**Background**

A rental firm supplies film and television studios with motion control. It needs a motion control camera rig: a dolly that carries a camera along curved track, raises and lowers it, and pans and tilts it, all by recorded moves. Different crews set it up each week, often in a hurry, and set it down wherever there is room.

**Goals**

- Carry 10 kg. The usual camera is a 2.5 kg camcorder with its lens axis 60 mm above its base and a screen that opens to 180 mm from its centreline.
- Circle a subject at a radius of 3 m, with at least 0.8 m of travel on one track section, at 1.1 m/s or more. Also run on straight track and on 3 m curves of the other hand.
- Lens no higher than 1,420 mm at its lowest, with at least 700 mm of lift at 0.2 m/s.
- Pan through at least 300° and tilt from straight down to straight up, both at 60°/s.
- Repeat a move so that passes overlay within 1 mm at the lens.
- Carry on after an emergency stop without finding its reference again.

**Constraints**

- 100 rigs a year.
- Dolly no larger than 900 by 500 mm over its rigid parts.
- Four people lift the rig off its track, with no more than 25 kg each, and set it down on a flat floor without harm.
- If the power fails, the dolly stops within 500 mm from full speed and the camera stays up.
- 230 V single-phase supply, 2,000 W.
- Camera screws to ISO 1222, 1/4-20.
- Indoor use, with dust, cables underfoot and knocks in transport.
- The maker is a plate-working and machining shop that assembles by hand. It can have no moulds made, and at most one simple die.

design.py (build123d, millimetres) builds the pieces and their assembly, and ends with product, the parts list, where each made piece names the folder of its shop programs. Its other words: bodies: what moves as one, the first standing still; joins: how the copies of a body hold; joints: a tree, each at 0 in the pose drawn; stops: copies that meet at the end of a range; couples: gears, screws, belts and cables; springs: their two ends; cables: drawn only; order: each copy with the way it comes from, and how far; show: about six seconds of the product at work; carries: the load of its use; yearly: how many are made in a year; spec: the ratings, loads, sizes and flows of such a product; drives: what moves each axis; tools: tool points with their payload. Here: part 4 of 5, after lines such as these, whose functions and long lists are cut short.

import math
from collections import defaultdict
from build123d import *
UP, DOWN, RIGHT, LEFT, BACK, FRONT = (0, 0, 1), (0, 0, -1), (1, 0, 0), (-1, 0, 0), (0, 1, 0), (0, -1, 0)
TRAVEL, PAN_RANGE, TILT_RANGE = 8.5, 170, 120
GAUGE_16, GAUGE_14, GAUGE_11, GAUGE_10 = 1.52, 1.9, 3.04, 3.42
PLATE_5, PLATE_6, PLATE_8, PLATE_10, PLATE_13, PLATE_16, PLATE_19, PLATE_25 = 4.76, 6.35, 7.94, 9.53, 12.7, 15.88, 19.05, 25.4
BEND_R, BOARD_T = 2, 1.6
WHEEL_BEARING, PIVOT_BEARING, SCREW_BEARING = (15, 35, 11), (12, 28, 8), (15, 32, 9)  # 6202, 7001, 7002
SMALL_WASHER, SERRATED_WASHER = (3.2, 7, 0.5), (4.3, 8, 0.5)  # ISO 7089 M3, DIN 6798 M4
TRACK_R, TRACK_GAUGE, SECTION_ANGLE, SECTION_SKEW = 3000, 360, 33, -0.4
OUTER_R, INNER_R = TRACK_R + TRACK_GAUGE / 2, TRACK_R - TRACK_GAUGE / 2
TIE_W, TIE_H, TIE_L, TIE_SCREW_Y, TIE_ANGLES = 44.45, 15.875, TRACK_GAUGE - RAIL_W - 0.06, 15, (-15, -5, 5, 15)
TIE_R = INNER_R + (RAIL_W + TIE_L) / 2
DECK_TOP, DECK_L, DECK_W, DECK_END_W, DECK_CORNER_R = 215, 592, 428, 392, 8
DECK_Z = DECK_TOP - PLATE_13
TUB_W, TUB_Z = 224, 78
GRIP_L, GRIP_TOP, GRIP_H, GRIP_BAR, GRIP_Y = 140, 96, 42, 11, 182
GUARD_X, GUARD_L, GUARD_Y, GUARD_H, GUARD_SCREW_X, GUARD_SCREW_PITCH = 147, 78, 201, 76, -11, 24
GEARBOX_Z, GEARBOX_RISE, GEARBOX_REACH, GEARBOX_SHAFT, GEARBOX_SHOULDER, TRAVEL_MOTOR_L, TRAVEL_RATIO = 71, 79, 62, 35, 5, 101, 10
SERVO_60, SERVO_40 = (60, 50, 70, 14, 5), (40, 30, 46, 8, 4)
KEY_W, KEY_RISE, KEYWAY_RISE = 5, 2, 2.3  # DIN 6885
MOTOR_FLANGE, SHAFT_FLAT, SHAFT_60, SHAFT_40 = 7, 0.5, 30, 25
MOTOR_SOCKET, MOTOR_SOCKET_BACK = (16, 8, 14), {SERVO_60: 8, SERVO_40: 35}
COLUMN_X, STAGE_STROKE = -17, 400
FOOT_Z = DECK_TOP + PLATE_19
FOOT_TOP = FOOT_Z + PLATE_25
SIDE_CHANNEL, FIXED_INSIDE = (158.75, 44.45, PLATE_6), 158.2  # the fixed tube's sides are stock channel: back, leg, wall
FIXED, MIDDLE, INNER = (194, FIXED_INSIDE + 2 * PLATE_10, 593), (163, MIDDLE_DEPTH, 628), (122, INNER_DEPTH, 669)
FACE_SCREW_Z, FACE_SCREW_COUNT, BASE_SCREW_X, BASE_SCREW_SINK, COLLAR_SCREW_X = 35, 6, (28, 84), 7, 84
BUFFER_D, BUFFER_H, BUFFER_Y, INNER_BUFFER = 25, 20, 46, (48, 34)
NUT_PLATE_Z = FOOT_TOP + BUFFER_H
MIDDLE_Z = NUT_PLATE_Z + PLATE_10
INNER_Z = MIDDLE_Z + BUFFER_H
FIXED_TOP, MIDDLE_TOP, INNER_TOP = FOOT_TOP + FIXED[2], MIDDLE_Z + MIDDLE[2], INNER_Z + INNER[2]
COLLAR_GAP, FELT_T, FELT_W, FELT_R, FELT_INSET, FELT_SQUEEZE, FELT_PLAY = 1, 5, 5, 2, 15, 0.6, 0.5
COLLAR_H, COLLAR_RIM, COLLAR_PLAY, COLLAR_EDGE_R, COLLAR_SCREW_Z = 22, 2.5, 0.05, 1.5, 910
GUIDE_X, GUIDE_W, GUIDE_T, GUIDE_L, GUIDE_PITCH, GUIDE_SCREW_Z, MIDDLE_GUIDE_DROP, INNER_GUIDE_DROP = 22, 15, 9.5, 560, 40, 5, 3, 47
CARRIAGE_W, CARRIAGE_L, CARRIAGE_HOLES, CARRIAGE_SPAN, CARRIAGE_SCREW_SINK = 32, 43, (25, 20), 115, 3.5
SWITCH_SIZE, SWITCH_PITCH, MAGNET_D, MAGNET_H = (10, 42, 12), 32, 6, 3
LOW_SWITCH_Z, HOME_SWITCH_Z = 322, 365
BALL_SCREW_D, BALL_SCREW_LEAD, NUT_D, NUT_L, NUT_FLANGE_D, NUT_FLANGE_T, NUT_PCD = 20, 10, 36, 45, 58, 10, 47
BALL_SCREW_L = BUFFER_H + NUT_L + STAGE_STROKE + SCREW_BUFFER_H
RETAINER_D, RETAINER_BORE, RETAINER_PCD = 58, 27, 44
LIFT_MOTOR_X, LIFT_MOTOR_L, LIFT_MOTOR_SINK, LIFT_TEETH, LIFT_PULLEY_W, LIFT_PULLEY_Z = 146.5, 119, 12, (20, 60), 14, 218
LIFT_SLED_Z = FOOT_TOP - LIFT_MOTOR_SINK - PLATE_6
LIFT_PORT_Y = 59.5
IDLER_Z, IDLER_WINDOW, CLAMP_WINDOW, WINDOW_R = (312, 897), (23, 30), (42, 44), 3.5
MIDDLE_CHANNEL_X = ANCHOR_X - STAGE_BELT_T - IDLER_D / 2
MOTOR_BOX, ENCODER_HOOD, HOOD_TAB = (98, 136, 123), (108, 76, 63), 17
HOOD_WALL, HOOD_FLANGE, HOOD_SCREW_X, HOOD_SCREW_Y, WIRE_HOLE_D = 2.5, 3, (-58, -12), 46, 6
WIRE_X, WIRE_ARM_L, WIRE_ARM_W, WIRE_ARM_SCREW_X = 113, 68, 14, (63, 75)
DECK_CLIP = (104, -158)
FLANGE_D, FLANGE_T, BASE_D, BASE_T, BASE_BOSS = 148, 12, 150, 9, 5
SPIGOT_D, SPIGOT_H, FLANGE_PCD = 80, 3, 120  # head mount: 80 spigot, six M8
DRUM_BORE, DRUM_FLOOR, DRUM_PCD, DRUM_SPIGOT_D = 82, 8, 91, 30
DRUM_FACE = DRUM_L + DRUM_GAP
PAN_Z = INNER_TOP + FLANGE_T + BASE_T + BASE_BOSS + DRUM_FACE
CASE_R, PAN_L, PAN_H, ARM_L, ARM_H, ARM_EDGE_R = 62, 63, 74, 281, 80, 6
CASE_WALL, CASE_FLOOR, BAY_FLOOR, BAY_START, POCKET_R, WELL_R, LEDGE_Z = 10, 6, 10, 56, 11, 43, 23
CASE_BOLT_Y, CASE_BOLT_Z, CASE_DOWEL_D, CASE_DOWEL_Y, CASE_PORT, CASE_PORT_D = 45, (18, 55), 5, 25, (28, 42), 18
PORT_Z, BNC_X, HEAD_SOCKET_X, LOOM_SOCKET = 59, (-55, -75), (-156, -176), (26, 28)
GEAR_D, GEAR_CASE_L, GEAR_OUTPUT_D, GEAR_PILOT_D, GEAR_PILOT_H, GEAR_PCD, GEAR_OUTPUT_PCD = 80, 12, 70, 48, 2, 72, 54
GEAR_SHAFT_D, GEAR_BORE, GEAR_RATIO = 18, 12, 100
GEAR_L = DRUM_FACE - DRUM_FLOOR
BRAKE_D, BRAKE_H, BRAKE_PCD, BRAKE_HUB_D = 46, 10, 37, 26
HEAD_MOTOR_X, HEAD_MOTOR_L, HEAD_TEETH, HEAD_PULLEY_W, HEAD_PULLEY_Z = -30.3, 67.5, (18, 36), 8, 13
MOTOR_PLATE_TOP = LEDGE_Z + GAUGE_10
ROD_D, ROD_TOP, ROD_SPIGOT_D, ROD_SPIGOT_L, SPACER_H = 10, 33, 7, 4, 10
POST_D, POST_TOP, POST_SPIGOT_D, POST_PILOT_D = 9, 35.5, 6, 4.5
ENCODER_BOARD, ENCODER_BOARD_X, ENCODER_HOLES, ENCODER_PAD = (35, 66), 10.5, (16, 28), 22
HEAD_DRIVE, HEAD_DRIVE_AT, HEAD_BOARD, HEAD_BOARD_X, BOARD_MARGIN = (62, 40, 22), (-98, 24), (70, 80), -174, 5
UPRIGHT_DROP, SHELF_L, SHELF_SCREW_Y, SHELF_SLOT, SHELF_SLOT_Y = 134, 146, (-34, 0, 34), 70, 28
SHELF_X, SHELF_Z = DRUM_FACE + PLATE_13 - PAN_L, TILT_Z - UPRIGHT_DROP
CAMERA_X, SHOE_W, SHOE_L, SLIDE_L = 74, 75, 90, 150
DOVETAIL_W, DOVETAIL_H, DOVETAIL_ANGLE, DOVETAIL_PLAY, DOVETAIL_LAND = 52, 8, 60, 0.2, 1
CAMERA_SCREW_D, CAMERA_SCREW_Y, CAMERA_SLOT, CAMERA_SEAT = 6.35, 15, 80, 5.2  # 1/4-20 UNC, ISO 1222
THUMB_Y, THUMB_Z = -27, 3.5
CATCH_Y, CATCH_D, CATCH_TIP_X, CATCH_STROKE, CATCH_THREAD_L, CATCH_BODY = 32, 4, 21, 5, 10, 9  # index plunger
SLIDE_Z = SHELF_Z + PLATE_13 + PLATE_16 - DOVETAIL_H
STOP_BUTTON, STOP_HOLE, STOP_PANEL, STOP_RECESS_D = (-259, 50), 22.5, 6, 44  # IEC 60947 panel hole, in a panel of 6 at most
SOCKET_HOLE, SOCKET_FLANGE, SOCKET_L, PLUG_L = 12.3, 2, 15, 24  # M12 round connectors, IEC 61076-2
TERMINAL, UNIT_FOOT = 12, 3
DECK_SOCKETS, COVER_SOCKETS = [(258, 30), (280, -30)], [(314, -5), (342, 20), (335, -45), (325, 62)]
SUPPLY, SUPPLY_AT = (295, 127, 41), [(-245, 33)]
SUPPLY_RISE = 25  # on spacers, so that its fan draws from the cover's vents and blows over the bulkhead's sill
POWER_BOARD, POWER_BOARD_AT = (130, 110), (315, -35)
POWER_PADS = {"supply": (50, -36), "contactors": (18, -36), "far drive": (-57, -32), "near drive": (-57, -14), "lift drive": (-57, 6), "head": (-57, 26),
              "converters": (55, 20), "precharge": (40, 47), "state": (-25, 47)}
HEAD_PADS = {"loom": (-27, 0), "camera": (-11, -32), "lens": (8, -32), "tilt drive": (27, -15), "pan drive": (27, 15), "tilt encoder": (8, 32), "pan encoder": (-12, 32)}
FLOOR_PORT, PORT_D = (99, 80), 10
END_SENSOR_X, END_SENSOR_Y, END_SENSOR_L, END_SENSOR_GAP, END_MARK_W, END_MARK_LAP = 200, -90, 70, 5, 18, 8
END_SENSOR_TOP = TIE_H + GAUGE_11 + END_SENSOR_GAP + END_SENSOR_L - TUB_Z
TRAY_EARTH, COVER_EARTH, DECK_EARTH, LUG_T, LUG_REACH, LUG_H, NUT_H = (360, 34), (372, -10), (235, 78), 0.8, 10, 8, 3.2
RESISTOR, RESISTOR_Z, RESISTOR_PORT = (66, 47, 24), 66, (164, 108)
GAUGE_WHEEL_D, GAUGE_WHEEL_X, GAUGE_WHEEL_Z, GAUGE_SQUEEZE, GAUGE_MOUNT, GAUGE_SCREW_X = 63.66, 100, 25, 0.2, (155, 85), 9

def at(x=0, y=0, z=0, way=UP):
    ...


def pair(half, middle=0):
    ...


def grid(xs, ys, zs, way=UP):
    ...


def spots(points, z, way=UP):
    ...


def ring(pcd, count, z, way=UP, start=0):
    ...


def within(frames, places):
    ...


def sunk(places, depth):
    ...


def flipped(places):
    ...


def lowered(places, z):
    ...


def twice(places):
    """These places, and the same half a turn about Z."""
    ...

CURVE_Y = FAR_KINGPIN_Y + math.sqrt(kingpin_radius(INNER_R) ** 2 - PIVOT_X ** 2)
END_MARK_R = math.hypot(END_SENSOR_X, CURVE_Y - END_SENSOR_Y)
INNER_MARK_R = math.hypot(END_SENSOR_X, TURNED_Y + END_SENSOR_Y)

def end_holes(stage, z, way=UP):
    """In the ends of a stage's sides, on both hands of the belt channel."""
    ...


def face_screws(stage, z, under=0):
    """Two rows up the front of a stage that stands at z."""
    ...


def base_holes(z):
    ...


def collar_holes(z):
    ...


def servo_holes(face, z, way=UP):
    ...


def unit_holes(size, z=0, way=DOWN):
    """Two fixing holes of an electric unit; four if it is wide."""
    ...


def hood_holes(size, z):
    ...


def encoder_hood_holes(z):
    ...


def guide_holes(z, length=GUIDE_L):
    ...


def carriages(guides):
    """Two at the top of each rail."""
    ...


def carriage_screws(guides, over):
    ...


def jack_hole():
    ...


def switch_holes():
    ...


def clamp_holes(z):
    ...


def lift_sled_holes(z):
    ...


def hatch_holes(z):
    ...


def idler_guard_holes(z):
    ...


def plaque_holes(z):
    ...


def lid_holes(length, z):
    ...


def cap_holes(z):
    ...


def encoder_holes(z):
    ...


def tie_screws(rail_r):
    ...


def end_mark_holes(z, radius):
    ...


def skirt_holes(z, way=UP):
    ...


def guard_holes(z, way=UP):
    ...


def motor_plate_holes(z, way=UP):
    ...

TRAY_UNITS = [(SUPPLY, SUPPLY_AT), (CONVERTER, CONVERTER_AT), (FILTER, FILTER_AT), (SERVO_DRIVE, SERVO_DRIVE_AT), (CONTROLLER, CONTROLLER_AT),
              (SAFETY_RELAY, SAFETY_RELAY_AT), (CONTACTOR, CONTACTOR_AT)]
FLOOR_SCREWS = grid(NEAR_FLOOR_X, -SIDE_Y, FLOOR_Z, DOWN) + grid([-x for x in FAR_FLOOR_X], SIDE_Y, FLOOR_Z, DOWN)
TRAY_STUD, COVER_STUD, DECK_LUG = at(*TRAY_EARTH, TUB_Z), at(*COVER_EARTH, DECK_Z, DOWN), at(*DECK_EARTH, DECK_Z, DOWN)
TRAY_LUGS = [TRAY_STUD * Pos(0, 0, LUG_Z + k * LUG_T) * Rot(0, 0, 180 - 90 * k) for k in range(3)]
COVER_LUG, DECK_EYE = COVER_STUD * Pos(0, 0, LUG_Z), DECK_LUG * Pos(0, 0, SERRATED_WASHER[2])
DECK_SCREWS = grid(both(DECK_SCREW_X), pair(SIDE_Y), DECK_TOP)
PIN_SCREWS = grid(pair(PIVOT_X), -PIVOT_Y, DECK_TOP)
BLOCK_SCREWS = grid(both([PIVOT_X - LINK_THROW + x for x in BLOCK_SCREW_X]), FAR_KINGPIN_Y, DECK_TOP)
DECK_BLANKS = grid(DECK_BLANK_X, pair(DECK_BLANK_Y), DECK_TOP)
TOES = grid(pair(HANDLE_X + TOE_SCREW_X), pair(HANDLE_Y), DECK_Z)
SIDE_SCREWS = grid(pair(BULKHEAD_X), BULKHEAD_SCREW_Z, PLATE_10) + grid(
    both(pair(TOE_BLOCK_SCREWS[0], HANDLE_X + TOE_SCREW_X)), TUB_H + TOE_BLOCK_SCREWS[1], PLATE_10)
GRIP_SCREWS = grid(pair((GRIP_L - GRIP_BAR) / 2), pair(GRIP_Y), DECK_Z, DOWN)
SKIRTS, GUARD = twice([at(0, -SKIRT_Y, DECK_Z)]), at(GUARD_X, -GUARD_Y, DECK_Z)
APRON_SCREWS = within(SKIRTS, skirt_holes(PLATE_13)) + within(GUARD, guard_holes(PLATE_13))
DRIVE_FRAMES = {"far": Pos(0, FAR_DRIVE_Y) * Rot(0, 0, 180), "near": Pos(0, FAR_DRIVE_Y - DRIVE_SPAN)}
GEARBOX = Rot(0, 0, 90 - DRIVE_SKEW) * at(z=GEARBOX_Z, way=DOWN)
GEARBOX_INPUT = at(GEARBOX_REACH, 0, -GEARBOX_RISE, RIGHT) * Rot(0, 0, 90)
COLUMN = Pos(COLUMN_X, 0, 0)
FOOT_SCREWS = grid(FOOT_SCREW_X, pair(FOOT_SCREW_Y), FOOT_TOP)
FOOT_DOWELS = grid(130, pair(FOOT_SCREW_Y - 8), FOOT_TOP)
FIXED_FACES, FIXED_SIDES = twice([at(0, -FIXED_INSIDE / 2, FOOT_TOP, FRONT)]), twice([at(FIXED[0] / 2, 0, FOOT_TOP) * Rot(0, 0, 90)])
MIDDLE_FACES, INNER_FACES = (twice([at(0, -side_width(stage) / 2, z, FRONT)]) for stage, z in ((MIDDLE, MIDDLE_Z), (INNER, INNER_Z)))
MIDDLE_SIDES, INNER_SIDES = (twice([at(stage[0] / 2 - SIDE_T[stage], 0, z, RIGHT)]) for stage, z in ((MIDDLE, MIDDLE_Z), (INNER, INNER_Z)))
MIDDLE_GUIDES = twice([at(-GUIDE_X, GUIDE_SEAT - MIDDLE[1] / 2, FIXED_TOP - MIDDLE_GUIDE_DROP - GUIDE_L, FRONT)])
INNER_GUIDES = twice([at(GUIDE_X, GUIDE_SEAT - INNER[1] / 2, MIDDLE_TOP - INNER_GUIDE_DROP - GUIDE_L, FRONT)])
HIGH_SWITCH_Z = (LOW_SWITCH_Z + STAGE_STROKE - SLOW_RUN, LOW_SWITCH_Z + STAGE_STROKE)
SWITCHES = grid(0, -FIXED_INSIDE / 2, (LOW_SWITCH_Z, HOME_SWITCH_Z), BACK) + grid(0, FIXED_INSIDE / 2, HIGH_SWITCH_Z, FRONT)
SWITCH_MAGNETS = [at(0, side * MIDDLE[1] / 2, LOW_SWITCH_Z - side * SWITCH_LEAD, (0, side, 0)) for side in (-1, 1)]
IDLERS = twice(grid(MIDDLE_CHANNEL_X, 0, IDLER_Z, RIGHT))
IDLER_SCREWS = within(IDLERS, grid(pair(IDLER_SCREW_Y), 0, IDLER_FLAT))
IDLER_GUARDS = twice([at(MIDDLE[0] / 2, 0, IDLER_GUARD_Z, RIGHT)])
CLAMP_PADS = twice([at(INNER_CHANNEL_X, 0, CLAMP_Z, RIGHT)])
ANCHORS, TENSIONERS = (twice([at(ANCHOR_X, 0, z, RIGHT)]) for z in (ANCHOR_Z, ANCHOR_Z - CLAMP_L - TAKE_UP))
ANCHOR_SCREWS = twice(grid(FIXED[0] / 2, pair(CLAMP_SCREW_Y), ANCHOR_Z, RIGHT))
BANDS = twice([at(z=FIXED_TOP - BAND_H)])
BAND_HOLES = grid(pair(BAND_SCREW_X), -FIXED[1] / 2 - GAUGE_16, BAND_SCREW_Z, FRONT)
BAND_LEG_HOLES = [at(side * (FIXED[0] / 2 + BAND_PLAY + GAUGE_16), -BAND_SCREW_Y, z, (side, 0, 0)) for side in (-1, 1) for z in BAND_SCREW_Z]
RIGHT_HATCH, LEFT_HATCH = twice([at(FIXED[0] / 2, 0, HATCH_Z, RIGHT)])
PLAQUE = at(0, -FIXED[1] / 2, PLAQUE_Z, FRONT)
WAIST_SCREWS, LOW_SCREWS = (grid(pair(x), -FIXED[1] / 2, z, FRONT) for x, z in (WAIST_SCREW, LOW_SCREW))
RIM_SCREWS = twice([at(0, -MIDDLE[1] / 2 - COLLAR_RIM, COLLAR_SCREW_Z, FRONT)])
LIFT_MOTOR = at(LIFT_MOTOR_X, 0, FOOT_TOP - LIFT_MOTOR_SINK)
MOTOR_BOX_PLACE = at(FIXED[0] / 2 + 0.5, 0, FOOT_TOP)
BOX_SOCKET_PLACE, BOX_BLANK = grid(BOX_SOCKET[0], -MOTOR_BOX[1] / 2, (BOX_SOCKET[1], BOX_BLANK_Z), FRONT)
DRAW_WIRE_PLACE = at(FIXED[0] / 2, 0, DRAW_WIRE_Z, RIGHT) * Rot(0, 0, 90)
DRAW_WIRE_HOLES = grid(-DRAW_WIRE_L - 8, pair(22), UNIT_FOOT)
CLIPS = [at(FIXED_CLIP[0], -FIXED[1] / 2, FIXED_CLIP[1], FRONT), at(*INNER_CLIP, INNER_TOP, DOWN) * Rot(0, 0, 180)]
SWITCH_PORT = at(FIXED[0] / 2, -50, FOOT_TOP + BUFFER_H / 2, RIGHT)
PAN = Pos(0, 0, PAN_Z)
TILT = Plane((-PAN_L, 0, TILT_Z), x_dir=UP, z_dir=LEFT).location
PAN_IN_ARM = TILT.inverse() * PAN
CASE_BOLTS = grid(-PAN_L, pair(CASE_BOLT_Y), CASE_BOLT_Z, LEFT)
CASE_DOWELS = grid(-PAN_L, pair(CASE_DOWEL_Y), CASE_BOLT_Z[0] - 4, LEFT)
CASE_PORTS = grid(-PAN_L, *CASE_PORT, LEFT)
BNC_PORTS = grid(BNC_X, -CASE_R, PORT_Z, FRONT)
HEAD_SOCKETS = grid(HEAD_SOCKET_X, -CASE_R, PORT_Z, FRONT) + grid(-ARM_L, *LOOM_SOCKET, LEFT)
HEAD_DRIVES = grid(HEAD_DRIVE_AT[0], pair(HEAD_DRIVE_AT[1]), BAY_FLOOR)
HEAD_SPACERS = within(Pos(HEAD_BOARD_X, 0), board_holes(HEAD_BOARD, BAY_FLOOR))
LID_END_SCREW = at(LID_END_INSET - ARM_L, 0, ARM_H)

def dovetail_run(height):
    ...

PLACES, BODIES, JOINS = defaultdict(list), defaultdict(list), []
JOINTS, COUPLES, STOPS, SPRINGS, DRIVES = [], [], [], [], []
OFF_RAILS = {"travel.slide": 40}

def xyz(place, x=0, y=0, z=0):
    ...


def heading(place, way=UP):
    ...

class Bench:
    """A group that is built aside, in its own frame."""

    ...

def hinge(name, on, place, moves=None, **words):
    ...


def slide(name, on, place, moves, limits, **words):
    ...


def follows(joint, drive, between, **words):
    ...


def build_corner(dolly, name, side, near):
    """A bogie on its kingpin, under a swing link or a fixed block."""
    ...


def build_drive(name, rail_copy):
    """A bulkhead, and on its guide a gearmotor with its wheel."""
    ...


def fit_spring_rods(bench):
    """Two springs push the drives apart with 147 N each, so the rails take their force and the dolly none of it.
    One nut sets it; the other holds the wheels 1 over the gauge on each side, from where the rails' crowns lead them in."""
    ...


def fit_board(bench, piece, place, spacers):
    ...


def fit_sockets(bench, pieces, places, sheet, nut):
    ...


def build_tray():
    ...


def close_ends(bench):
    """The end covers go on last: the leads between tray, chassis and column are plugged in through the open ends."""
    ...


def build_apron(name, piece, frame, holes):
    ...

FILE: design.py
def build_dolly():
    bench = Bench("chassis", "dolly")
    bench.put("Deck", at(z=DECK_Z))
    sides = twice([at(0, PLATE_10 - TUB_W / 2, TUB_Z, FRONT)])
    for piece, place in zip(("Side plate", "Far side plate"), sides):
        bench.put(piece, place, DOWN)
    bench.screw("Flat", "M5x25", DECK_SCREWS)
    bench.take([build_drive("far", "Inner rail-1"), build_drive("near", "Outer rail-1")], DOWN, 190)
    bench.put("Toe block", TOES)
    bench.screw("Flat", "M5x20", within(sides, SIDE_SCREWS))
    resistor = sides[0] * at(GUARD_X, RESISTOR_Z, PLATE_10)
    bench.along("Braking resistor", [resistor])
    bench.screw("Cap", "M3x10", within(resistor, unit_holes(RESISTOR, UNIT_FOOT, UP)))
    bench.along("Serrated washer", [DECK_LUG])
    bench.along("Earth lug", [DECK_EYE])
    bench.screw("Bright", "M4x6", sunk([DECK_EYE], -LUG_T))
    bench.along("Stop button", spots([STOP_BUTTON], DECK_TOP), 60)
    bench.along("Button nut", spots([STOP_BUTTON], DECK_TOP - STOP_PANEL, DOWN), 60)
    bench.along("Hybrid socket", spots(DECK_SOCKETS[:1], DECK_TOP))
    bench.along("Socket", spots(DECK_SOCKETS[1:], DECK_TOP))
    bench.screw("Flat", "M5x14", DECK_BLANKS)
    bench.put("Side handle", grid(0, pair(GRIP_Y, PLATE_16 / 2), DECK_TOP, FRONT))
    bench.screw("Cap", "M5x20", GRIP_SCREWS)
    for name, side, near in (("near left", -1, True), ("near right", 1, True), ("far left", -1, False), ("far right", 1, False)):
        build_corner(bench, name, side, near)
    bench.screw("Flat", "M6x20", PIN_SCREWS)
    bench.screw("Flat", "M6x25", BLOCK_SCREWS)
    for name, frame in zip(("near skirt", "far skirt"), SKIRTS):
        bench.take(build_apron(name, "Skirt", frame, skirt_holes), heading(frame, FRONT))
    bench.take(build_apron("resistor guard", "Resistor guard", GUARD, guard_holes), FRONT)
    bench.screw("Button", "M4x20", APRON_SCREWS)
    bench.take(build_tray(), DOWN, 190)
    bench.screw("Button", "M4x10", FLOOR_SCREWS)
    fit_spring_rods(bench)
    JOINS.extend([pin, "Deck-1", "press"] for pin in bench.put("Foot dowel", within(COLUMN, lowered(FOOT_DOWELS, FOOT_TOP - DECK_Z - 1))))
    bench.put("Riser", COLUMN * at(z=DECK_TOP))
    return bench


def fit_guides(bench, guides):
    """Each rail is pushed against its seat's reference edge as it is screwed down."""
    bench.along("Guide rail", guides)
    bench.screw("Cap", "M3x10", within(guides, guide_holes(GUIDE_SCREW_Z)))


def fit_carriages(bench, guides, wall, screw):
    for place in carriages(Location()):
        bench.put("Carriage", within(guides, [place]), travel=220)
    bench.screw("Cap", screw, carriage_screws(guides, wall - CARRIAGE_SCREW_SINK))


def fit_plates(bench, pieces, faces, sides):
    """A tube is built up on its front; gives the front and the back."""
    front, right, left, back = pieces
    first = bench.put(front, faces[0])
    bench.step([bench.copy(piece, place) for piece, place in zip((right, left), sides)], BACK, 30)
    return first, bench.put(back, faces[1], BACK, 30)


def build_stages():
    """The inner stage in the middle one, with the belts that join them."""
    inner = Bench("inner stage", "inner stage", COLUMN)
    fit_plates(inner, ("Inner face", "Inner side", "Inner side", "Inner face"), INNER_FACES, INNER_SIDES)
    inner.screw("Flat", "M4x14", twice(face_screws(INNER, INNER_Z)))
    fit_guides(inner, INNER_GUIDES)

    bench = Bench("stages", "middle stage", COLUMN)
    faces = fit_plates(bench, ("Middle face", "Middle side", "Middle side", "Middle face"), MIDDLE_FACES, MIDDLE_SIDES)
    bench.screw("Flat", "M4x14", twice(face_screws(MIDDLE, MIDDLE_Z)))
    fit_carriages(bench, INNER_GUIDES, PLATE_8, "M3x8")
    fit_guides(bench, MIDDLE_GUIDES)
    JOINS.extend([magnet, face, "glue"] for magnet, face in zip(bench.along("Magnet", sunk(SWITCH_MAGNETS, MAGNET_H)), faces))
    bench.take(inner, travel=640)
    bench.along("Clamp pad", CLAMP_PADS, 40, "inner stage")
    idlers = []
    for name, place in zip(("lower right idler", "upper right idler", "lower left idler", "upper left idler"), IDLERS):
        spindle = Bench(name, "middle stage", COLUMN * place * at(way=RIGHT))
        spindle.put("Idler axle")
        idlers.append((name, spindle.put("Idler", body=name)))
        hinge(name, "middle stage", spindle.frame)
        bench.take(spindle, heading(place), 40)
    bench.screw("Button", "M4x8", IDLER_SCREWS)
    clamps = bench.along("Belt clamp", sunk(CLAMP_PADS, -GAUGE_16), 40, "inner stage")
    jaws = [bench.put("Anchor jaw", *flipped([place]), heading(place), body="dolly") for place in ANCHORS + TENSIONERS]
    belts = bench.put("Stage belt", twice([at(MIDDLE_CHANNEL_X, 0, IDLER_Z[0], FRONT) * Rot(0, 0, 90)]), in_place="threaded")
    bench.screw("Flat", "M4x12", within(CLAMP_PADS, clamp_holes(GAUGE_16 + PLATE_5)), "inner stage")
    bench.along("Belt anchor", ANCHORS, body="dolly")
    bench.along("Belt tensioner", TENSIONERS, body="dolly")
    bench.screw("Flat", "M4x16", within(ANCHORS + TENSIONERS, clamp_holes(PLATE_10)), "dolly")
    bench.screw("Cap", "M4x60", within(ANCHORS, jack_hole()), "dolly")
    # One straight run is anchored to the fixed tube and the other is clamped to the inner tube, so the inner stage rises
    # as far on the middle one as that does on the dolly. An idler turns once in 75 mm of the stroke.
    for (lower, lower_copy), (upper, upper_copy), belt, jaw in zip(idlers[::2], idlers[1::2], belts, jaws):
        follows(lower, "lift", [lower_copy, jaw], belt=belt)
        follows(upper, lower, [upper_copy, lower_copy], belt=belt)
    follows("upper lift", idlers[0][0], [clamps[0], idlers[0][1]], belt=belts[0])

    nut = Bench("nut plate", "middle stage", COLUMN * at(z=NUT_PLATE_Z))
    nut.put("Nut plate")
    nut.step([nut.copy("Ball nut", at()), spindle := nut.copy("Ball screw", at(z=-BUFFER_H), "ball screw")], DOWN, BALL_SCREW_L)
    nut.screw("Cap", "M5x16", ring(NUT_PCD, 4, PLATE_10, start=45))
    nut.along("Buffer", twice([at(*INNER_BUFFER, PLATE_10)]))
    JOINS.append([nut.put("Buffer ring", at(z=NUT_L + STAGE_STROKE), body="ball screw"), spindle, "press"])
    nut.put("Screw stop", at(z=BALL_SCREW_L - BUFFER_H), body="ball screw")
    nut.screw("Cap", "M6x16", [at(z=BALL_SCREW_L - BUFFER_H + PLATE_6)], "ball screw")
    bench.take(nut, DOWN, 500)
    bench.screw("Flat", "M6x20", end_holes(MIDDLE, NUT_PLATE_Z, DOWN))
    return bench


def fit_wipers(bench, piece, collar_copy, top):
    JOINS.extend([felt, collar_copy, "glue"] for felt in bench.put(piece, twice([at(z=top - FELT_T)]), travel=130))


def build_column():
    bench = Bench("column", "dolly", COLUMN)
    foot = bench.put("Foot plate", at(z=FOOT_Z))
    bench.bearings("Spindle", SCREW_BEARING[2], at(z=FOOT_TOP - 2 * SCREW_BEARING[2]), foot, "ball screw")
    bench.put("Bearing retainer", at(z=FOOT_TOP))
    bench.screw("Flat", "M4x12", ring(RETAINER_PCD, 4, FOOT_TOP + PLATE_5, start=45))
    bench.along("Buffer", grid(0, pair(BUFFER_Y), FOOT_TOP))
    bench.take(build_stages(), travel=90)

    body = Bench("fixed body", "dolly", COLUMN)
    fit_plates(body, ("Fixed front", "Fixed right side", "Fixed left side", "Fixed back"), FIXED_FACES, FIXED_SIDES)
    body.screw("Bright", "M4x16", twice(LOW_SCREWS))
    body.screw("Button", "M4x16", twice(WAIST_SCREWS))
    fit_carriages(body, MIDDLE_GUIDES, PLATE_10, "M3x10")
    body.along("Column grommet", sunk([SWITCH_PORT], PLATE_6), 12)
    body.along("Limit switch", SWITCHES)
    body.screw("Bright", "M4x16", sunk(within(SWITCHES, switch_holes()), -PLATE_10))
    body.along("Front plate", [PLAQUE])
    body.screw("Button", "M3x6", within(PLAQUE, plaque_holes(GAUGE_16)))
    body.along("Hatch cover", [LEFT_HATCH])
    body.screw("Button", "M3x6", within(LEFT_HATCH, hatch_holes(GAUGE_16)))
    for place in BANDS:
        body.put("Top band", place, heading(place, FRONT))
    body.screw("Button", "M4x20", within(BANDS, BAND_HOLES))
    body.screw("Button", "M4x8", within(BANDS, BAND_LEG_HOLES))
    body.along("Loom clip", CLIPS[:1])
    body.screw("Button", "M4x20", sunk(CLIPS[:1], -2))
    bench.take(body, travel=740)
    bench.screw("Cap", "M6x30", twice(base_holes(FOOT_Z + BASE_SCREW_SINK)))
    bench.screw("Flat", "M5x14", ANCHOR_SCREWS)
    bench.along("Draw-wire encoder", [DRAW_WIRE_PLACE])
    bench.screw("Button", "M4x8", within(DRAW_WIRE_PLACE, DRAW_WIRE_HOLES))
    bench.put("Encoder hood", DRAW_WIRE_PLACE, RIGHT, 70)
    bench.screw("Button", "M4x8", within(DRAW_WIRE_PLACE, encoder_hood_holes(HOOD_FLANGE)))

    top = FIXED_TOP + PLATE_10
    fixed_collar = bench.put("Fixed collar", at(z=FIXED_TOP), travel=140)
    bench.screw("Flat", "M4x16", twice(collar_holes(top)))
    fit_wipers(bench, "Middle wiper", fixed_collar, top)
    top = MIDDLE_TOP + PLATE_6
    bench.body = "middle stage"
    bench.along("Idler guard", IDLER_GUARDS)
    bench.screw("Flat", "M3x8", within(IDLER_GUARDS, idler_guard_holes(COLLAR_RIM)))
    middle_collar = bench.put("Middle collar", at(z=MIDDLE_TOP), travel=80)
    bench.screw("Cap", "M6x16", end_holes(MIDDLE, top))
    fit_wipers(bench, "Inner wiper", middle_collar, top)
    bench.screw("Button", "M4x10", RIM_SCREWS)
    bench.put("Wire arm", at(z=top), RIGHT)
    bench.screw("Cap", "M4x8", grid(WIRE_ARM_SCREW_X, 0, top + GAUGE_14))
    bench.put("Wire stud", at(WIRE_X, 0, top), DOWN, 10)
    bench.put("Nut M4", at(WIRE_X, 0, top + GAUGE_14))
    bench.body = "dolly"

    sled = at(LIFT_MOTOR_X, 0, LIFT_SLED_Z)
    bench.put("Motor sled", sled)
    bench.screw("Cap", "M5x14", within(sled, lift_sled_holes(PLATE_6)))
    motor = bench.unit([("Lift motor", "dolly"), ("Lift rotor", "lift rotor")], LIFT_MOTOR)
    bench.screw("Cap", "M5x12", within(LIFT_MOTOR, servo_holes(SERVO_60, MOTOR_FLANGE)), travel=130)
    pinion = bench.put("Lift pinion", at(LIFT_MOTOR_X, 0, LIFT_PULLEY_Z), DOWN, body="lift rotor")
    bench.screw("Set", "M3x6", [at(LIFT_MOTOR_X, SERVO_60[3] / 2 + 6, LIFT_PULLEY_Z + LIFT_PULLEY_W / 2, BACK)], "lift rotor")
    bench.put("Key", at((SCREW_BEARING[0] - KEY_W) / 2 + KEY_RISE, 0, LIFT_PULLEY_Z + 2), RIGHT, 10, "ball screw")
    pulley = bench.put("Lift pulley", at(z=LIFT_PULLEY_Z), DOWN, body="ball screw")
    bench.along("Spindle nut", [at(z=LIFT_PULLEY_Z, way=DOWN)], body="ball screw")
    belt = bench.put("Lift belt", at(z=LIFT_PULLEY_Z + LIFT_PULLEY_W / 2), in_place="wound")
    box = Bench("motor box", "dolly", COLUMN * MOTOR_BOX_PLACE)
    box.put("Motor box")
    fit_sockets(box, ["Hybrid socket"], [BOX_SOCKET_PLACE], GAUGE_16, "Panel nut M16")
    box.along("Blind grommet", [BOX_BLANK], 10)
    bench.take(box, travel=130)
    bench.screw("Button", "M4x10", within(MOTOR_BOX_PLACE, hood_holes(MOTOR_BOX, GAUGE_16)))

    for name, on, moves in (("lift", "dolly", "middle stage"), ("upper lift", "middle stage", "inner stage")):
        slide(name, on, COLUMN * at(z=MIDDLE_Z), moves, (0, STAGE_STROKE))
    hinge("ball screw", "dolly", COLUMN * at(z=FOOT_TOP - SCREW_BEARING[2]))
    hinge("lift rotor", "dolly", COLUMN * LIFT_MOTOR)
    follows("ball screw", "lift", ["Ball screw-1", "Ball nut-1"], ratio=-360 / BALL_SCREW_LEAD, unit=True)
    follows("lift rotor", "ball screw", [pinion, pulley], belt=belt)
    STOPS.extend([{"joint": "lift", "at": 0, "between": ["Nut plate-1", "Buffer-1"]}, {"joint": "lift", "at": STAGE_STROKE, "between": ["Ball nut-1", "Buffer ring-1"]}])
    # 1.27 N m x 3 on a lead of 10, at 85%; the head moves twice as far and as fast as the nut
    DRIVES.append({"joint": "lift", "by": motor, "rated": 2000, "peak": 6000, "speed": 165, "brake": True})
    return bench


def build_gear(name, frame, case, output):
    """The strain wave gear in its drum, with brake, pulley and the output encoder's rod."""
    wave = f"{name} wave generator"
    bench = Bench(f"{name} gear", output, frame)
    bench.put("Output drum", at(z=-DRUM_FACE))
    _, flexspline, generator = bench.unit([("Gear case", case), ("Gear output", output), ("Wave generator", wave)])
    bench.screw("Cap", "M4x10", ring(GEAR_OUTPUT_PCD, 6, 4.5 - DRUM_FACE, DOWN))
    bench.step([bench.copy("Brake", at(z=GEAR_PILOT_H), case), bench.copy("Brake disc", at(z=GEAR_PILOT_H + 1), wave)], UP, 30)
    bench.screw("Flat", "M3x14", ring(BRAKE_PCD, 3, GEAR_PILOT_H + BRAKE_H), case)
    bench.put("Head pulley", at(z=HEAD_PULLEY_Z), body=wave)
    bench.screw("Set", "M3x6", [at(0, GEAR_SHAFT_D / 2 - SHAFT_FLAT + 6, HEAD_PULLEY_Z + HEAD_PULLEY_W / 2, BACK)], wave)
    stalk = bench.put("Encoder rod", at(z=-GEAR_L), travel=70)
    bench.screw("Flat", "M4x14", [at(z=-DRUM_FACE - SPIGOT_H, way=DOWN)])
    JOINS.append([bench.put("Encoder magnet", at(z=ROD_TOP - MAGNET_H)), stalk, "glue"])
    hinge(wave, case, frame)
    follows(wave, name, [generator, flexspline], ratio=GEAR_RATIO if name == "pan" else -GEAR_RATIO, unit=True)
    return bench


def fit_case(bench, piece):
    case = bench.put(piece)
    JOINS.extend([post, case, "press"] for post in bench.along("Encoder post", encoder_holes(0), 80))
    return case


def fit_head_motor(bench, name):
    """Motor, belt and encoder board, in the gear case that the bench's frame lies on."""
    rotor = f"{name} rotor"
    bench.screw("Cap", "M4x12", ring(GEAR_PCD, 6, CASE_FLOOR, start=30), travel=90)
    plate = Bench(f"{name} motor", "head", bench.frame)
    plate.put("Motor plate", at(z=LEDGE_Z))
    face = at(HEAD_MOTOR_X, 0, MOTOR_PLATE_TOP)
    motor = plate.unit([("Head motor", "head"), ("Head rotor", rotor)], face)
    plate.screw("Cap", "M4x10", within(face, servo_holes(SERVO_40, MOTOR_FLANGE)))
    pinion = plate.put("Head pinion", at(HEAD_MOTOR_X, 0, HEAD_PULLEY_Z), DOWN, body=rotor)
    middle = HEAD_PULLEY_Z + HEAD_PULLEY_W / 2
    plate.screw("Set", "M3x3", [at(HEAD_MOTOR_X, SERVO_40[3] / 2 - SHAFT_FLAT + 3, middle, BACK)], rotor)  # it ends below the roots of the teeth
    # The slack belt is looped over the pinion's flange on the bench, and goes down with the motor over the gear's pulley, which has no flange.
    belt = plate.put("Head belt", at(z=middle), path=[heading(bench.frame, (HEAD_MOTOR_X / 2, 0, 0)), heading(bench.frame, (0, 0, -SHAFT_40))])
    bench.take(plate, travel=80)
    bench.screw("Cap", "M4x12", motor_plate_holes(MOTOR_PLATE_TOP), travel=90)
    top = POST_TOP + BOARD_T
    bench.put("Encoder board", at(z=top, way=DOWN))
    bench.along("Small washer", encoder_holes(top))
    bench.screw("Cap", "M3x6", encoder_holes(top + SMALL_WASHER[2]))
    hinge(rotor, "head", bench.frame * face)
    pulley = next(copy for copy in BODIES[f"{name} wave generator"] if copy.startswith("Head pulley"))
    follows(rotor, f"{name} wave generator", [pinion, pulley], belt=belt)
    # 0.32 N m x 2 x 100, held to the gear's own ratings
    DRIVES.append({"joint": name, "by": motor, "rated": 24, "peak": 54, "speed": 90, "brake": True})


def fit_lid(bench, piece, length, height):
    cover = Bench(piece.lower(), "head", bench.frame)
    cover.put(piece, at(z=height - PLATE_5))
    cover.put("Motor cap", at(z=height))
    cover.screw("Cap", "M3x10", cap_holes(height - PLATE_5))
    bench.take(cover)
    bench.screw("Flat", "M3x10", lid_holes(length, height))


def build_cradle():
    face = TILT * at(z=-DRUM_FACE, way=DOWN)
    bench = Bench("cradle", "cradle", COLUMN)
    bench.put("Upright", face)
    bench.put("Shelf", at(SHELF_X, 0, SHELF_Z), RIGHT)
    bench.screw("Cap", "M5x20", within(face, grid(PLATE_13 / 2 - UPRIGHT_DROP, SHELF_SCREW_Y, 5.5, DOWN)))
    bench.put("Camera shoe", at(CAMERA_X, 0, SHELF_Z + PLATE_13))
    bench.screw("Button", "M6x20", grid(CAMERA_X, pair(SHELF_SLOT_Y), SHELF_Z, DOWN))
    return bench


def build_head():
    top = INNER_TOP + FLANGE_T
    neck = build_gear("pan", COLUMN * PAN, "head", "inner stage")
    neck.put("Head base", at(z=top - PAN_Z), DOWN)
    neck.screw("Cap", "M4x16", ring(DRUM_PCD, 6, top + 6 - PAN_Z, DOWN, 30))

    bench = Bench("head", "head", COLUMN * TILT)
    fit_case(bench, "Arm")
    bench.take(build_gear("tilt", bench.frame, "head", "cradle"), DOWN)
    fit_head_motor(bench, "tilt")
    housing = Bench("pan housing", "head", COLUMN * PAN)
    case = fit_case(housing, "Pan housing")
    JOINS.extend([pin, case, "press"] for pin in housing.along("Case dowel", sunk(CASE_DOWELS, 6)))
    bench.take(housing, DOWN)
    bench.screw("Cap", "M6x20", within(PAN_IN_ARM, sunk(CASE_BOLTS, -BAY_FLOOR)))
    bench.put("Head drive", HEAD_DRIVES, travel=80)
    bench.screw("Cap", "M3x8", within(HEAD_DRIVES, unit_holes(HEAD_DRIVE, UNIT_FOOT, UP)))
    fit_board(bench, "Head board", at(HEAD_BOARD_X, 0, BAY_FLOOR + SPACER_H), HEAD_SPACERS)
    bench.along("BNC socket", BNC_PORTS)
    bench.along("Socket", HEAD_SOCKETS[:2])
    bench.along("Loom socket", HEAD_SOCKETS[2:])
    return neck, bench


def build_rig():
    curve = Pos(0, CURVE_Y, 0) * Rot(0, 0, SECTION_SKEW - 90)
    rig = Bench("rig", "track", curve)
    rig.put("Outer rail")
    rig.put("Tie", [Rot(0, 0, a) * at(TIE_R, 0, TIE_H / 2) for a in TIE_ANGLES])
    rig.screw("Flat", "M6x35", tie_screws(OUTER_R))
    rig.put("Inner rail", way=LEFT)
    rig.screw("Flat", "M6x35", tie_screws(INNER_R))
    for piece, radius in (("End mark", END_MARK_R), ("Inner end mark", INNER_MARK_R)):
        marks = [Rot(0, 0, a) * at(radius, 0, TIE_H) for a in pair(sum(TIE_ANGLES[2:]) / 2)]
        rig.put(piece, marks)
        rig.screw("Flat", "M3x8", within(marks, end_mark_holes(GAUGE_11, radius)))
    hinge("travel", "track", curve, "dolly", type="turn-slide", lifts_off=True, comes_out=True,
          range={"turn": [SECTION_SKEW - TRAVEL, SECTION_SKEW + TRAVEL], "slide": [0, OFF_RAILS["travel.slide"]]})

    rig.frame, rig.body = COLUMN, "dolly"
    rig.take(build_dolly())
    rig.take(build_column())
    rig.screw("Cap", "M8x55", FOOT_SCREWS)
    rig.body = "inner stage"
    flange = Bench("head flange", "inner stage", COLUMN)
    flange.put("Head flange", at(z=INNER_TOP))
    flange.along("Loom clip", CLIPS[1:])
    flange.screw("Button", "M4x8", sunk(CLIPS[1:], -2))
    rig.take(flange)
    rig.screw("Cap", "M6x20", end_holes(INNER, INNER_TOP + FLANGE_T - 7))
    hinge("pan", "inner stage", COLUMN * PAN * Pos(0, 0, -GEAR_CASE_L), "head", range=[-PAN_RANGE, PAN_RANGE])
    hinge("tilt", "head", COLUMN * TILT * Pos(0, 0, -GEAR_CASE_L), "cradle", range=[-TILT_RANGE, TILT_RANGE])
    neck, head = build_head()
    rig.take(neck)
    rig.screw("Flat", "M8x20", ring(FLANGE_PCD, 6, INNER_TOP + FLANGE_T + BASE_T))
    rig.frame, rig.body = COLUMN * PAN, "head"
    rig.take(head)
    fit_head_motor(rig, "pan")
    # Both lids go on once the pan leads are plugged in inside the arm.
    fit_lid(rig, "Pan lid", PAN_L, PAN_H)
    rig.frame = COLUMN * TILT
    fit_lid(rig, "Arm lid", ARM_L, ARM_H)
    rig.screw("Button", "M4x12", [LID_END_SCREW])

    rig.frame, rig.body = COLUMN, "cradle"
    rig.take(build_cradle(), RIGHT)
    rig.screw("Button", "M4x20", within(TILT, ring(DRUM_PCD, 6, -DRUM_FACE - PLATE_13, DOWN, 30)))
    camera = Bench("camera", "cradle", COLUMN * at(CAMERA_X, 0, SLIDE_Z))
    camera.put("Camera slide")
    camera.put("Camcorder", at(z=PLATE_13))
    camera.along("Camera screw", grid(0, pair(CAMERA_SCREW_Y), CAMERA_SEAT, DOWN))
    catch = at(CAMERA_X + SHOE_W / 2, CATCH_Y, SLIDE_Z + THUMB_Z, RIGHT)
    plunger = rig.unit([("Catch body", "cradle"), ("Catch pin", "catch")], catch, RIGHT)
    slide("catch", "cradle", COLUMN * catch, "catch", (0, CATCH_STROKE), holds_by=plunger)
    rig.take(camera, path=[[0, -280, 0]], aside={plunger[1]: [CATCH_STROKE, 0, 0]})
    flank = DOVETAIL_W / 2 - DOVETAIL_PLAY - dovetail_run(THUMB_Z - 2)
    rig.along("Thumb screw", [at(CAMERA_X + flank + 16, THUMB_Y, SLIDE_Z + THUMB_Z, RIGHT)])

    rig.frame, rig.body = Location(), "dolly"
    close_ends(rig)
    rig.put("Cable clamp", at(*DECK_CLIP, DECK_TOP))
    rig.screw("Button", "M4x10", spots([DECK_CLIP], DECK_TOP + 2))
    for piece, place in zip(("Mains plug", "Power plug", "Plug", "Plug", "Hybrid plug", "Plug", "Hybrid plug"), DOLLY_PLUGS + [BOX_PLUG]):
        rig.along(piece, [place], 12)
    for piece, place in zip(("Plug", "Loom plug"), HEAD_PLUGS):
        rig.along(piece, [place], 12, "head")
    rig.along("Socket cap", within(COLUMN * TILT, sunk(HEAD_SOCKETS[:1], -SOCKET_FLANGE)), 12, "head")
    return rig.groups + rig.steps


DOLLY_PLUGS = sunk(spots(COVER_SOCKETS, DECK_Z + GAUGE_14) + spots(DECK_SOCKETS, DECK_TOP), -SOCKET_FLANGE)
BOX_PLUG = COLUMN * MOTOR_BOX_PLACE * BOX_SOCKET_PLACE * Pos(0, 0, SOCKET_FLANGE)
HEAD_PLUGS = within(COLUMN * TILT, sunk(HEAD_SOCKETS[1:], -SOCKET_FLANGE))
ORDER = build_rig()

# Rails and what hangs on them
# 230 V 10 A: trailing cable, red S-coded plug, fused filter, power supply. The earth core goes from the filter to the tray's stud,
#   and from there by leads of their own to the deck and the connector cover.
# 48 V 42 A: power supply, power board, two DC contactors in series, and back to the board's branch fuses. In all 29 A rated and 38 A at most, which the controller holds to 37.5:
#   two travel drives, 5 A each at most, fused at 10 A;
#   the lift drive, 10 A and limited to 18 from the supply (30 in the phases), fused at 20 A; its chopper's resistor takes 640 W at 55 V, and 530 come back at most;
#   through the loom, the head board and two head drives, 2.5 A each and 3 at the gears' peak torque, fused at 7.5 A;
#   both converters, 4 A, fused at 7.5 A and not cut by the stop.
#   One hybrid lead takes a travel drive's phases, 24 V brake output and encoder to its motor. The lift's phases have a lead of their own, 4 x 2.5 mm2,
#   down through the foot plate; its brake, encoder and four reed switches go through the motor box's plug to the lift drive.
# 24 V 4 A: the drives' logic and the five brakes; through the loom those of the head, and the 5 V of its output encoders, which so stay live in a stop;
#   safety relay and contactor coils; motion controller, which feeds and reads the measuring wheel, end sensors, draw-wire encoder
#   and the drive bus's state, and commands the drives over CAN, those of the head through the loom.
# 12 V 5 A: through the loom to the head board, the camera and the lens motors' socket. Zoom, focus, iris and record go by LANC from the controller
#   to the camera's socket; lens motors hang on the CAN.
# Stop: the safety relay's two channels run through the button on the deck and, by the network plug's four power contacts, through one at the desk.
#   It tells the controller at once, which brakes on a ramp, and drops both contactors 0.8 s later. It closes again only on a reset from the desk,
#   and only if both mirror contacts have closed. The first contactor then charges the drives through a resistor, and the second follows.
# Video goes from the two BNC sockets through the loom's coaxial cores to the trailing cable.
CABLES = []
BUS_D, LIFT_D, POWER_D, MOTOR_D, SIGNAL_D, SENSOR_D, EARTH_D = 9, 8, 6, 6, 4, 2.5, 3
GREY = "grey rubber"

def laid(d, *corners, body="dolly", frame=Location()):
    """A lead laid in straight runs, with a bend of four diameters at each corner."""
    corners = [Vector(*xyz(frame, *corner)) for corner in corners]
    ways = [(b - a).normalized() for a, b in zip(corners, corners[1:])]
    through = [(corners[0], ways[0])]
    for corner, before, after in zip(corners[1:], ways, ways[1:]):
        back = 4 * d * math.tan(math.radians(before.get_angle(after)) / 2)
        through += [(corner - before * back, before), (corner + after * back, after)]
    through.append((corners[-1], ways[-1]))
    apart = [b for a, b in zip([None, *through], through) if a is None or (b[0] - a[0]).length > 0.5]
    CABLES.append({"d": d, "finish": "black rubber", "through": [[body, list(p), list(way)] for p, way in apart]})


def hung(d, start, end, *points, finish="black rubber"):
    """A free lead through points (body, x, y, z), which sets out along start and arrives along end."""
    places = [Vector(*p[1:]) for p in points]
    ways = [(b - a).normalized() for a, b in zip(places, places[1:])]
    ways = [Vector(*start), *(a + b for a, b in zip(ways, ways[1:])), Vector(*end)]
    CABLES.append({"d": d, "finish": finish, "through": [[p[0], list(place), list(way.normalized())] for p, place, way in zip(points, places, ways)]})


def arch(d, a, b, z, *by, **words):
    """From one terminal to another, by way of a level run at z."""
    laid(d, a, (*a[:2], z), *[(*p, z) for p in by], (*b[:2], z), b, **words)


def terminal(size, place, y):
    return (place[0] + size[0] / 2 - TERMINAL / 2, place[1] + y, TUB_Z + SUPPLY_RISE * (size == SUPPLY) + size[2] - 2)


def power_pad(name):
    return (POWER_BOARD_AT[0] + POWER_PADS[name][0], POWER_BOARD_AT[1] + POWER_PADS[name][1], TUB_Z + SPACER_H + BOARD_T)


def head_pad(name):
    return (HEAD_BOARD_X + HEAD_PADS[name][0], HEAD_PADS[name][1], BAY_FLOOR + SPACER_H + BOARD_T)


def motor_socket(frame, face, length, side=-1, x=0, z=0):
    """The middle of its outer face; with x or z, of the face that an angled plug's lead leaves by."""
    width, depth, height = MOTOR_SOCKET
    y = face[0] / 2 + depth - bool(x or z) * 3
    return xyz(frame, x * width / 2, side * y, length - MOTOR_SOCKET_BACK[face] + z * height / 2)


def wire_chassis():
    mains, head, network, camera, lift, signals = (xyz(plug, z=-SOCKET_FLANGE - SOCKET_L) for plug in DOLLY_PLUGS)
    supply, volts_24, volts_12, mains_filter, far, near, lifter, control, relay, first, second = (
        (lambda y, s=size, p=place: terminal(s, p, y)) for size, places in TRAY_UNITS for place in places)

    def slack(d, socket, low, x, high, end, *by):
        """From the connector cover, with a hanging loop that lets it be drawn off."""
        laid(d, socket, (*socket[:2], low), (x, socket[1], low), (x, socket[1], high), *[(*p, high) for p in by], (*end[:2], high), end)

    # Mains and earth
    slack(POWER_D, mains, 122, 264, 178, mains_filter(-10))
    *earths, deck, cover = (xyz(lug, LUG_REACH, 0, LUG_H) for lug in (*TRAY_LUGS, DECK_EYE, COVER_LUG))
    arch(EARTH_D, earths[0], mains_filter(-19), 120)
    arch(EARTH_D, earths[1], deck, 138, (300, 40))
    laid(EARTH_D, cover, (*cover[:2], 170), (396, -70, 170), (396, -70, 130), (396, 10, 130), (*earths[2][:2], 130), earths[2])
    arch(POWER_D, mains_filter(8), supply(40), 196, (255, 62), (215, 62), (190, 73))
    # 48 V
    arch(BUS_D, supply(-45), power_pad("supply"), 190, (60, -12), (150, -80), (300, -80))
    arch(BUS_D, power_pad("contactors"), second(-8), 170, (358, -20))
    arch(POWER_D, second(10), first(-12), 156)
    arch(SENSOR_D, first(-5), power_pad("precharge"), 146)
    for d, drive, name in ((POWER_D, far, "far drive"), (POWER_D, near, "near drive"), (LIFT_D, lifter, "lift drive")):
        pad = power_pad(name)
        laid(d, pad, (*pad[:2], 110), (pad[0] + 40, pad[1], 182), (*drive(-7)[:2], 182), drive(-7))
    arch(POWER_D, head, power_pad("head"), 116)
    arch(SIGNAL_D, power_pad("converters"), volts_24(22), 184, (300, 10), (230, -42))
    arch(SIGNAL_D, volts_24(-20), volts_12(-20), 125)
    # 24 V and 12 V
    arch(SIGNAL_D, volts_24(16), control(-6), 198, (60, -50))
    arch(SENSOR_D, volts_24(-12), relay(-7), 186)
    slack(SIGNAL_D, camera, 142, 290, 188, volts_12(20), (230, 30), (-200, 20))
    arch(SIGNAL_D, camera, control(20), 150)
    # Stop circuit
    button = (*STOP_BUTTON, DECK_TOP - 48)
    laid(SIGNAL_D, button, (*STOP_BUTTON, 151), (-215, 10, 151), (-215, 10, 192), (*relay(7)[:2], 192), relay(7))
    slack(SENSOR_D, network, 130, 305, 198, relay(-3), (250, -56))
    arch(SENSOR_D, relay(0), control(-23), 194, (-110, 36))
    arch(SIGNAL_D, relay(3), first(4), 191, (-110, 46), (280, 46), (310, 80))
    arch(SIGNAL_D, first(12), second(2), 146)
    # Drives and motors
    arch(SENSOR_D, power_pad("state"), control(-26), 130)
    arch(SENSOR_D, control(-29), lifter(-3), 160)
    arch(SENSOR_D, lifter(4), near(8), 158)
    arch(SENSOR_D, near(4), far(8), 158)
    for name, drive, way in (("near", near, [(90, 45), (150, 30)]), ("far", far, [(-84, -78), (0, -68)])):
        socket = motor_socket(DRIVE_FRAMES[name] * GEARBOX * GEARBOX_INPUT, SERVO_60, TRAVEL_MOTOR_L, x=-1)
        arch(MOTOR_D, socket, drive(-1), 186, *way)
        for point in CABLES[-1]["through"][:3]:
            point[0] = f"{name} drive"
    phases = motor_socket(COLUMN * LIFT_MOTOR, SERVO_60, LIFT_MOTOR_L, 1, z=-1)
    x = phases[0]
    laid(LIFT_D, phases, (*phases[:2], 335), (x, LIFT_PORT_Y, 275), (x, LIFT_PORT_Y, 179), (*lifter(0)[:2], 179), lifter(0))
    arch(SIGNAL_D + 1, lifter(2), lift, 172)
    arch(SIGNAL_D, control(-18), signals, 160)
    slack(SIGNAL_D, network, 135, 298, 172, control(-12))
    x, port, face = RESISTOR_PORT[0], TUB_Z + RESISTOR_PORT[1], -TUB_W / 2 - 18
    laid(SIGNAL_D, (x, face, TUB_Z + RESISTOR_Z + RESISTOR[1] / 2), (x, face, port), (x, -92, port), (190, -40, 168), (*lifter(6)[:2], 168), lifter(6))
    # Sensors
    arch(SENSOR_D, (END_SENSOR_X, END_SENSOR_Y, TUB_Z + END_SENSOR_TOP), control(26), 153)
    arch(SENSOR_D, (-END_SENSOR_X, END_SENSOR_Y, TUB_Z + END_SENSOR_TOP), control(12), 200, (-100, -30))
    foot = (GAUGE_MOUNT[0] - 15, FLOOR_PORT[1], 62)
    laid(SENSOR_D, foot, (*FLOOR_PORT, foot[2]), (*FLOOR_PORT, 130), (*control(4)[:2], 130), control(4))


def wire_column():
    """The leads to the motor box's socket have loops of slack beside the motor, so the box is wired beside the column and then lowered."""
    socket = xyz(MOTOR_BOX_PLACE * BOX_SOCKET_PLACE, z=-SOCKET_L)
    motor = motor_socket(LIFT_MOTOR, SERVO_60, LIFT_MOTOR_L, 1, x=1)
    x, y, z = xyz(SWITCH_PORT)
    front, end, low = -36, LIFT_MOTOR_X + 39, z + 6
    way_up = [(socket[0], front, low), (socket[0], front, socket[2]), socket]
    laid(SIGNAL_D, motor, (end, *motor[1:]), (end, motor[1], low), (end, front, low), *way_up, frame=COLUMN)
    way_out = [(60, y, z), (x + 12, y, z), (x + 12, y + 6, 340), (x + 34, y + 6, 340), (x + 26, y + 6, low), *way_up]
    gap = (FIXED_INSIDE - SWITCH_SIZE[2]) / 2
    for height, lane in ((LOW_SWITCH_Z, 20), (HOME_SWITCH_Z, 26)):
        laid(SENSOR_D, (5, -gap, height), (lane, -gap, height), (lane, -gap, z), *way_out, frame=COLUMN)
    for height, lane in zip(HIGH_SWITCH_Z, (-20, -26)):
        laid(SENSOR_D, (-5, gap, height), (lane, gap, height), (lane, gap, z), (lane, 62, z), (-40, 45, z), (-40, -64, z), (35, -64, z), *way_out, frame=COLUMN)


def wire_head():
    arm = {"body": "head", "frame": COLUMN * TILT}
    top = BAY_FLOOR + HEAD_DRIVE[2]
    x, y = HEAD_DRIVE_AT
    lens, camera, loom = (xyz(place, z=-SOCKET_L) for place in HEAD_SOCKETS)
    laid(SIGNAL_D, loom, (loom[0] + 14, *loom[1:]), (loom[0] + 30, loom[1] - 8, 55), (*head_pad("loom")[:2], 55), head_pad("loom"), **arm)
    for socket, name in ((camera, "camera"), (lens, "lens")):
        laid(SIGNAL_D, socket, (*head_pad(name)[:2], PORT_Z), head_pad(name), **arm)
    for k, port in enumerate(BNC_PORTS):
        start, lane = xyz(port, z=-SOCKET_L), 4 * k - 22
        laid(SENSOR_D, start, (start[0], lane, 68), (loom[0] + 50, lane, 68), (loom[0] + 12, *loom[1:]), loom, **arm)
    arch(SIGNAL_D, head_pad("tilt drive"), (x - 10, -y, top), 52, **arm)
    arch(SIGNAL_D, head_pad("pan drive"), (x + 12, y - 10, top), 52, **arm)
    motor = motor_socket(at(HEAD_MOTOR_X, 0, MOTOR_PLATE_TOP), SERVO_40, HEAD_MOTOR_L)
    encoder = (ENCODER_PAD, 0, POST_TOP + BOARD_T)
    brake = [(BRAKE_D / 2, 0, 9), (36, 0, 9), (36, 0, 47), (22, 36, 47)]
    laid(3, (x + 10, -y - 10, top), (x + 10, -y - 10, motor[2]), (motor[0] - 25, -44, motor[2]), (motor[0], -44, motor[2]), motor, **arm)
    laid(SENSOR_D, *brake, (-62, 36, 47), (x + 16, 10 - y, 47), (x + 16, 10 - y, top), **arm)
    arch(SENSOR_D, encoder, head_pad("tilt encoder"), 62, (10, 30), (-100, 30), **arm)
    # The pan motor's, brake's and encoder's leads pass the port between the two cases.
    port = xyz(PAN_IN_ARM * CASE_PORTS[0])
    beyond = lambda *points: [xyz(PAN_IN_ARM, *p) for p in points]
    side, level = CASE_PORT
    laid(3, *beyond(motor, (motor[0], -44, motor[2]), (20, -36, motor[2]), (20, side, level + 4)), (port[0] + 4, side, 60), (x - 12, side, 60), (x - 12, side, top), **arm)
    laid(SENSOR_D, *beyond(*brake, (-30, side + 5, level)), (port[0], side + 5, 66), (x, side + 5, 66), (x, side + 5, top), **arm)
    laid(SENSOR_D, *beyond(encoder, (ENCODER_PAD, 0, 52), (10, side - 3, 52), (-30, side - 3, level - 3)), (port[0] - 3, side - 3, 46),
         (*head_pad("pan encoder")[:2], 46), head_pad("pan encoder"), **arm)
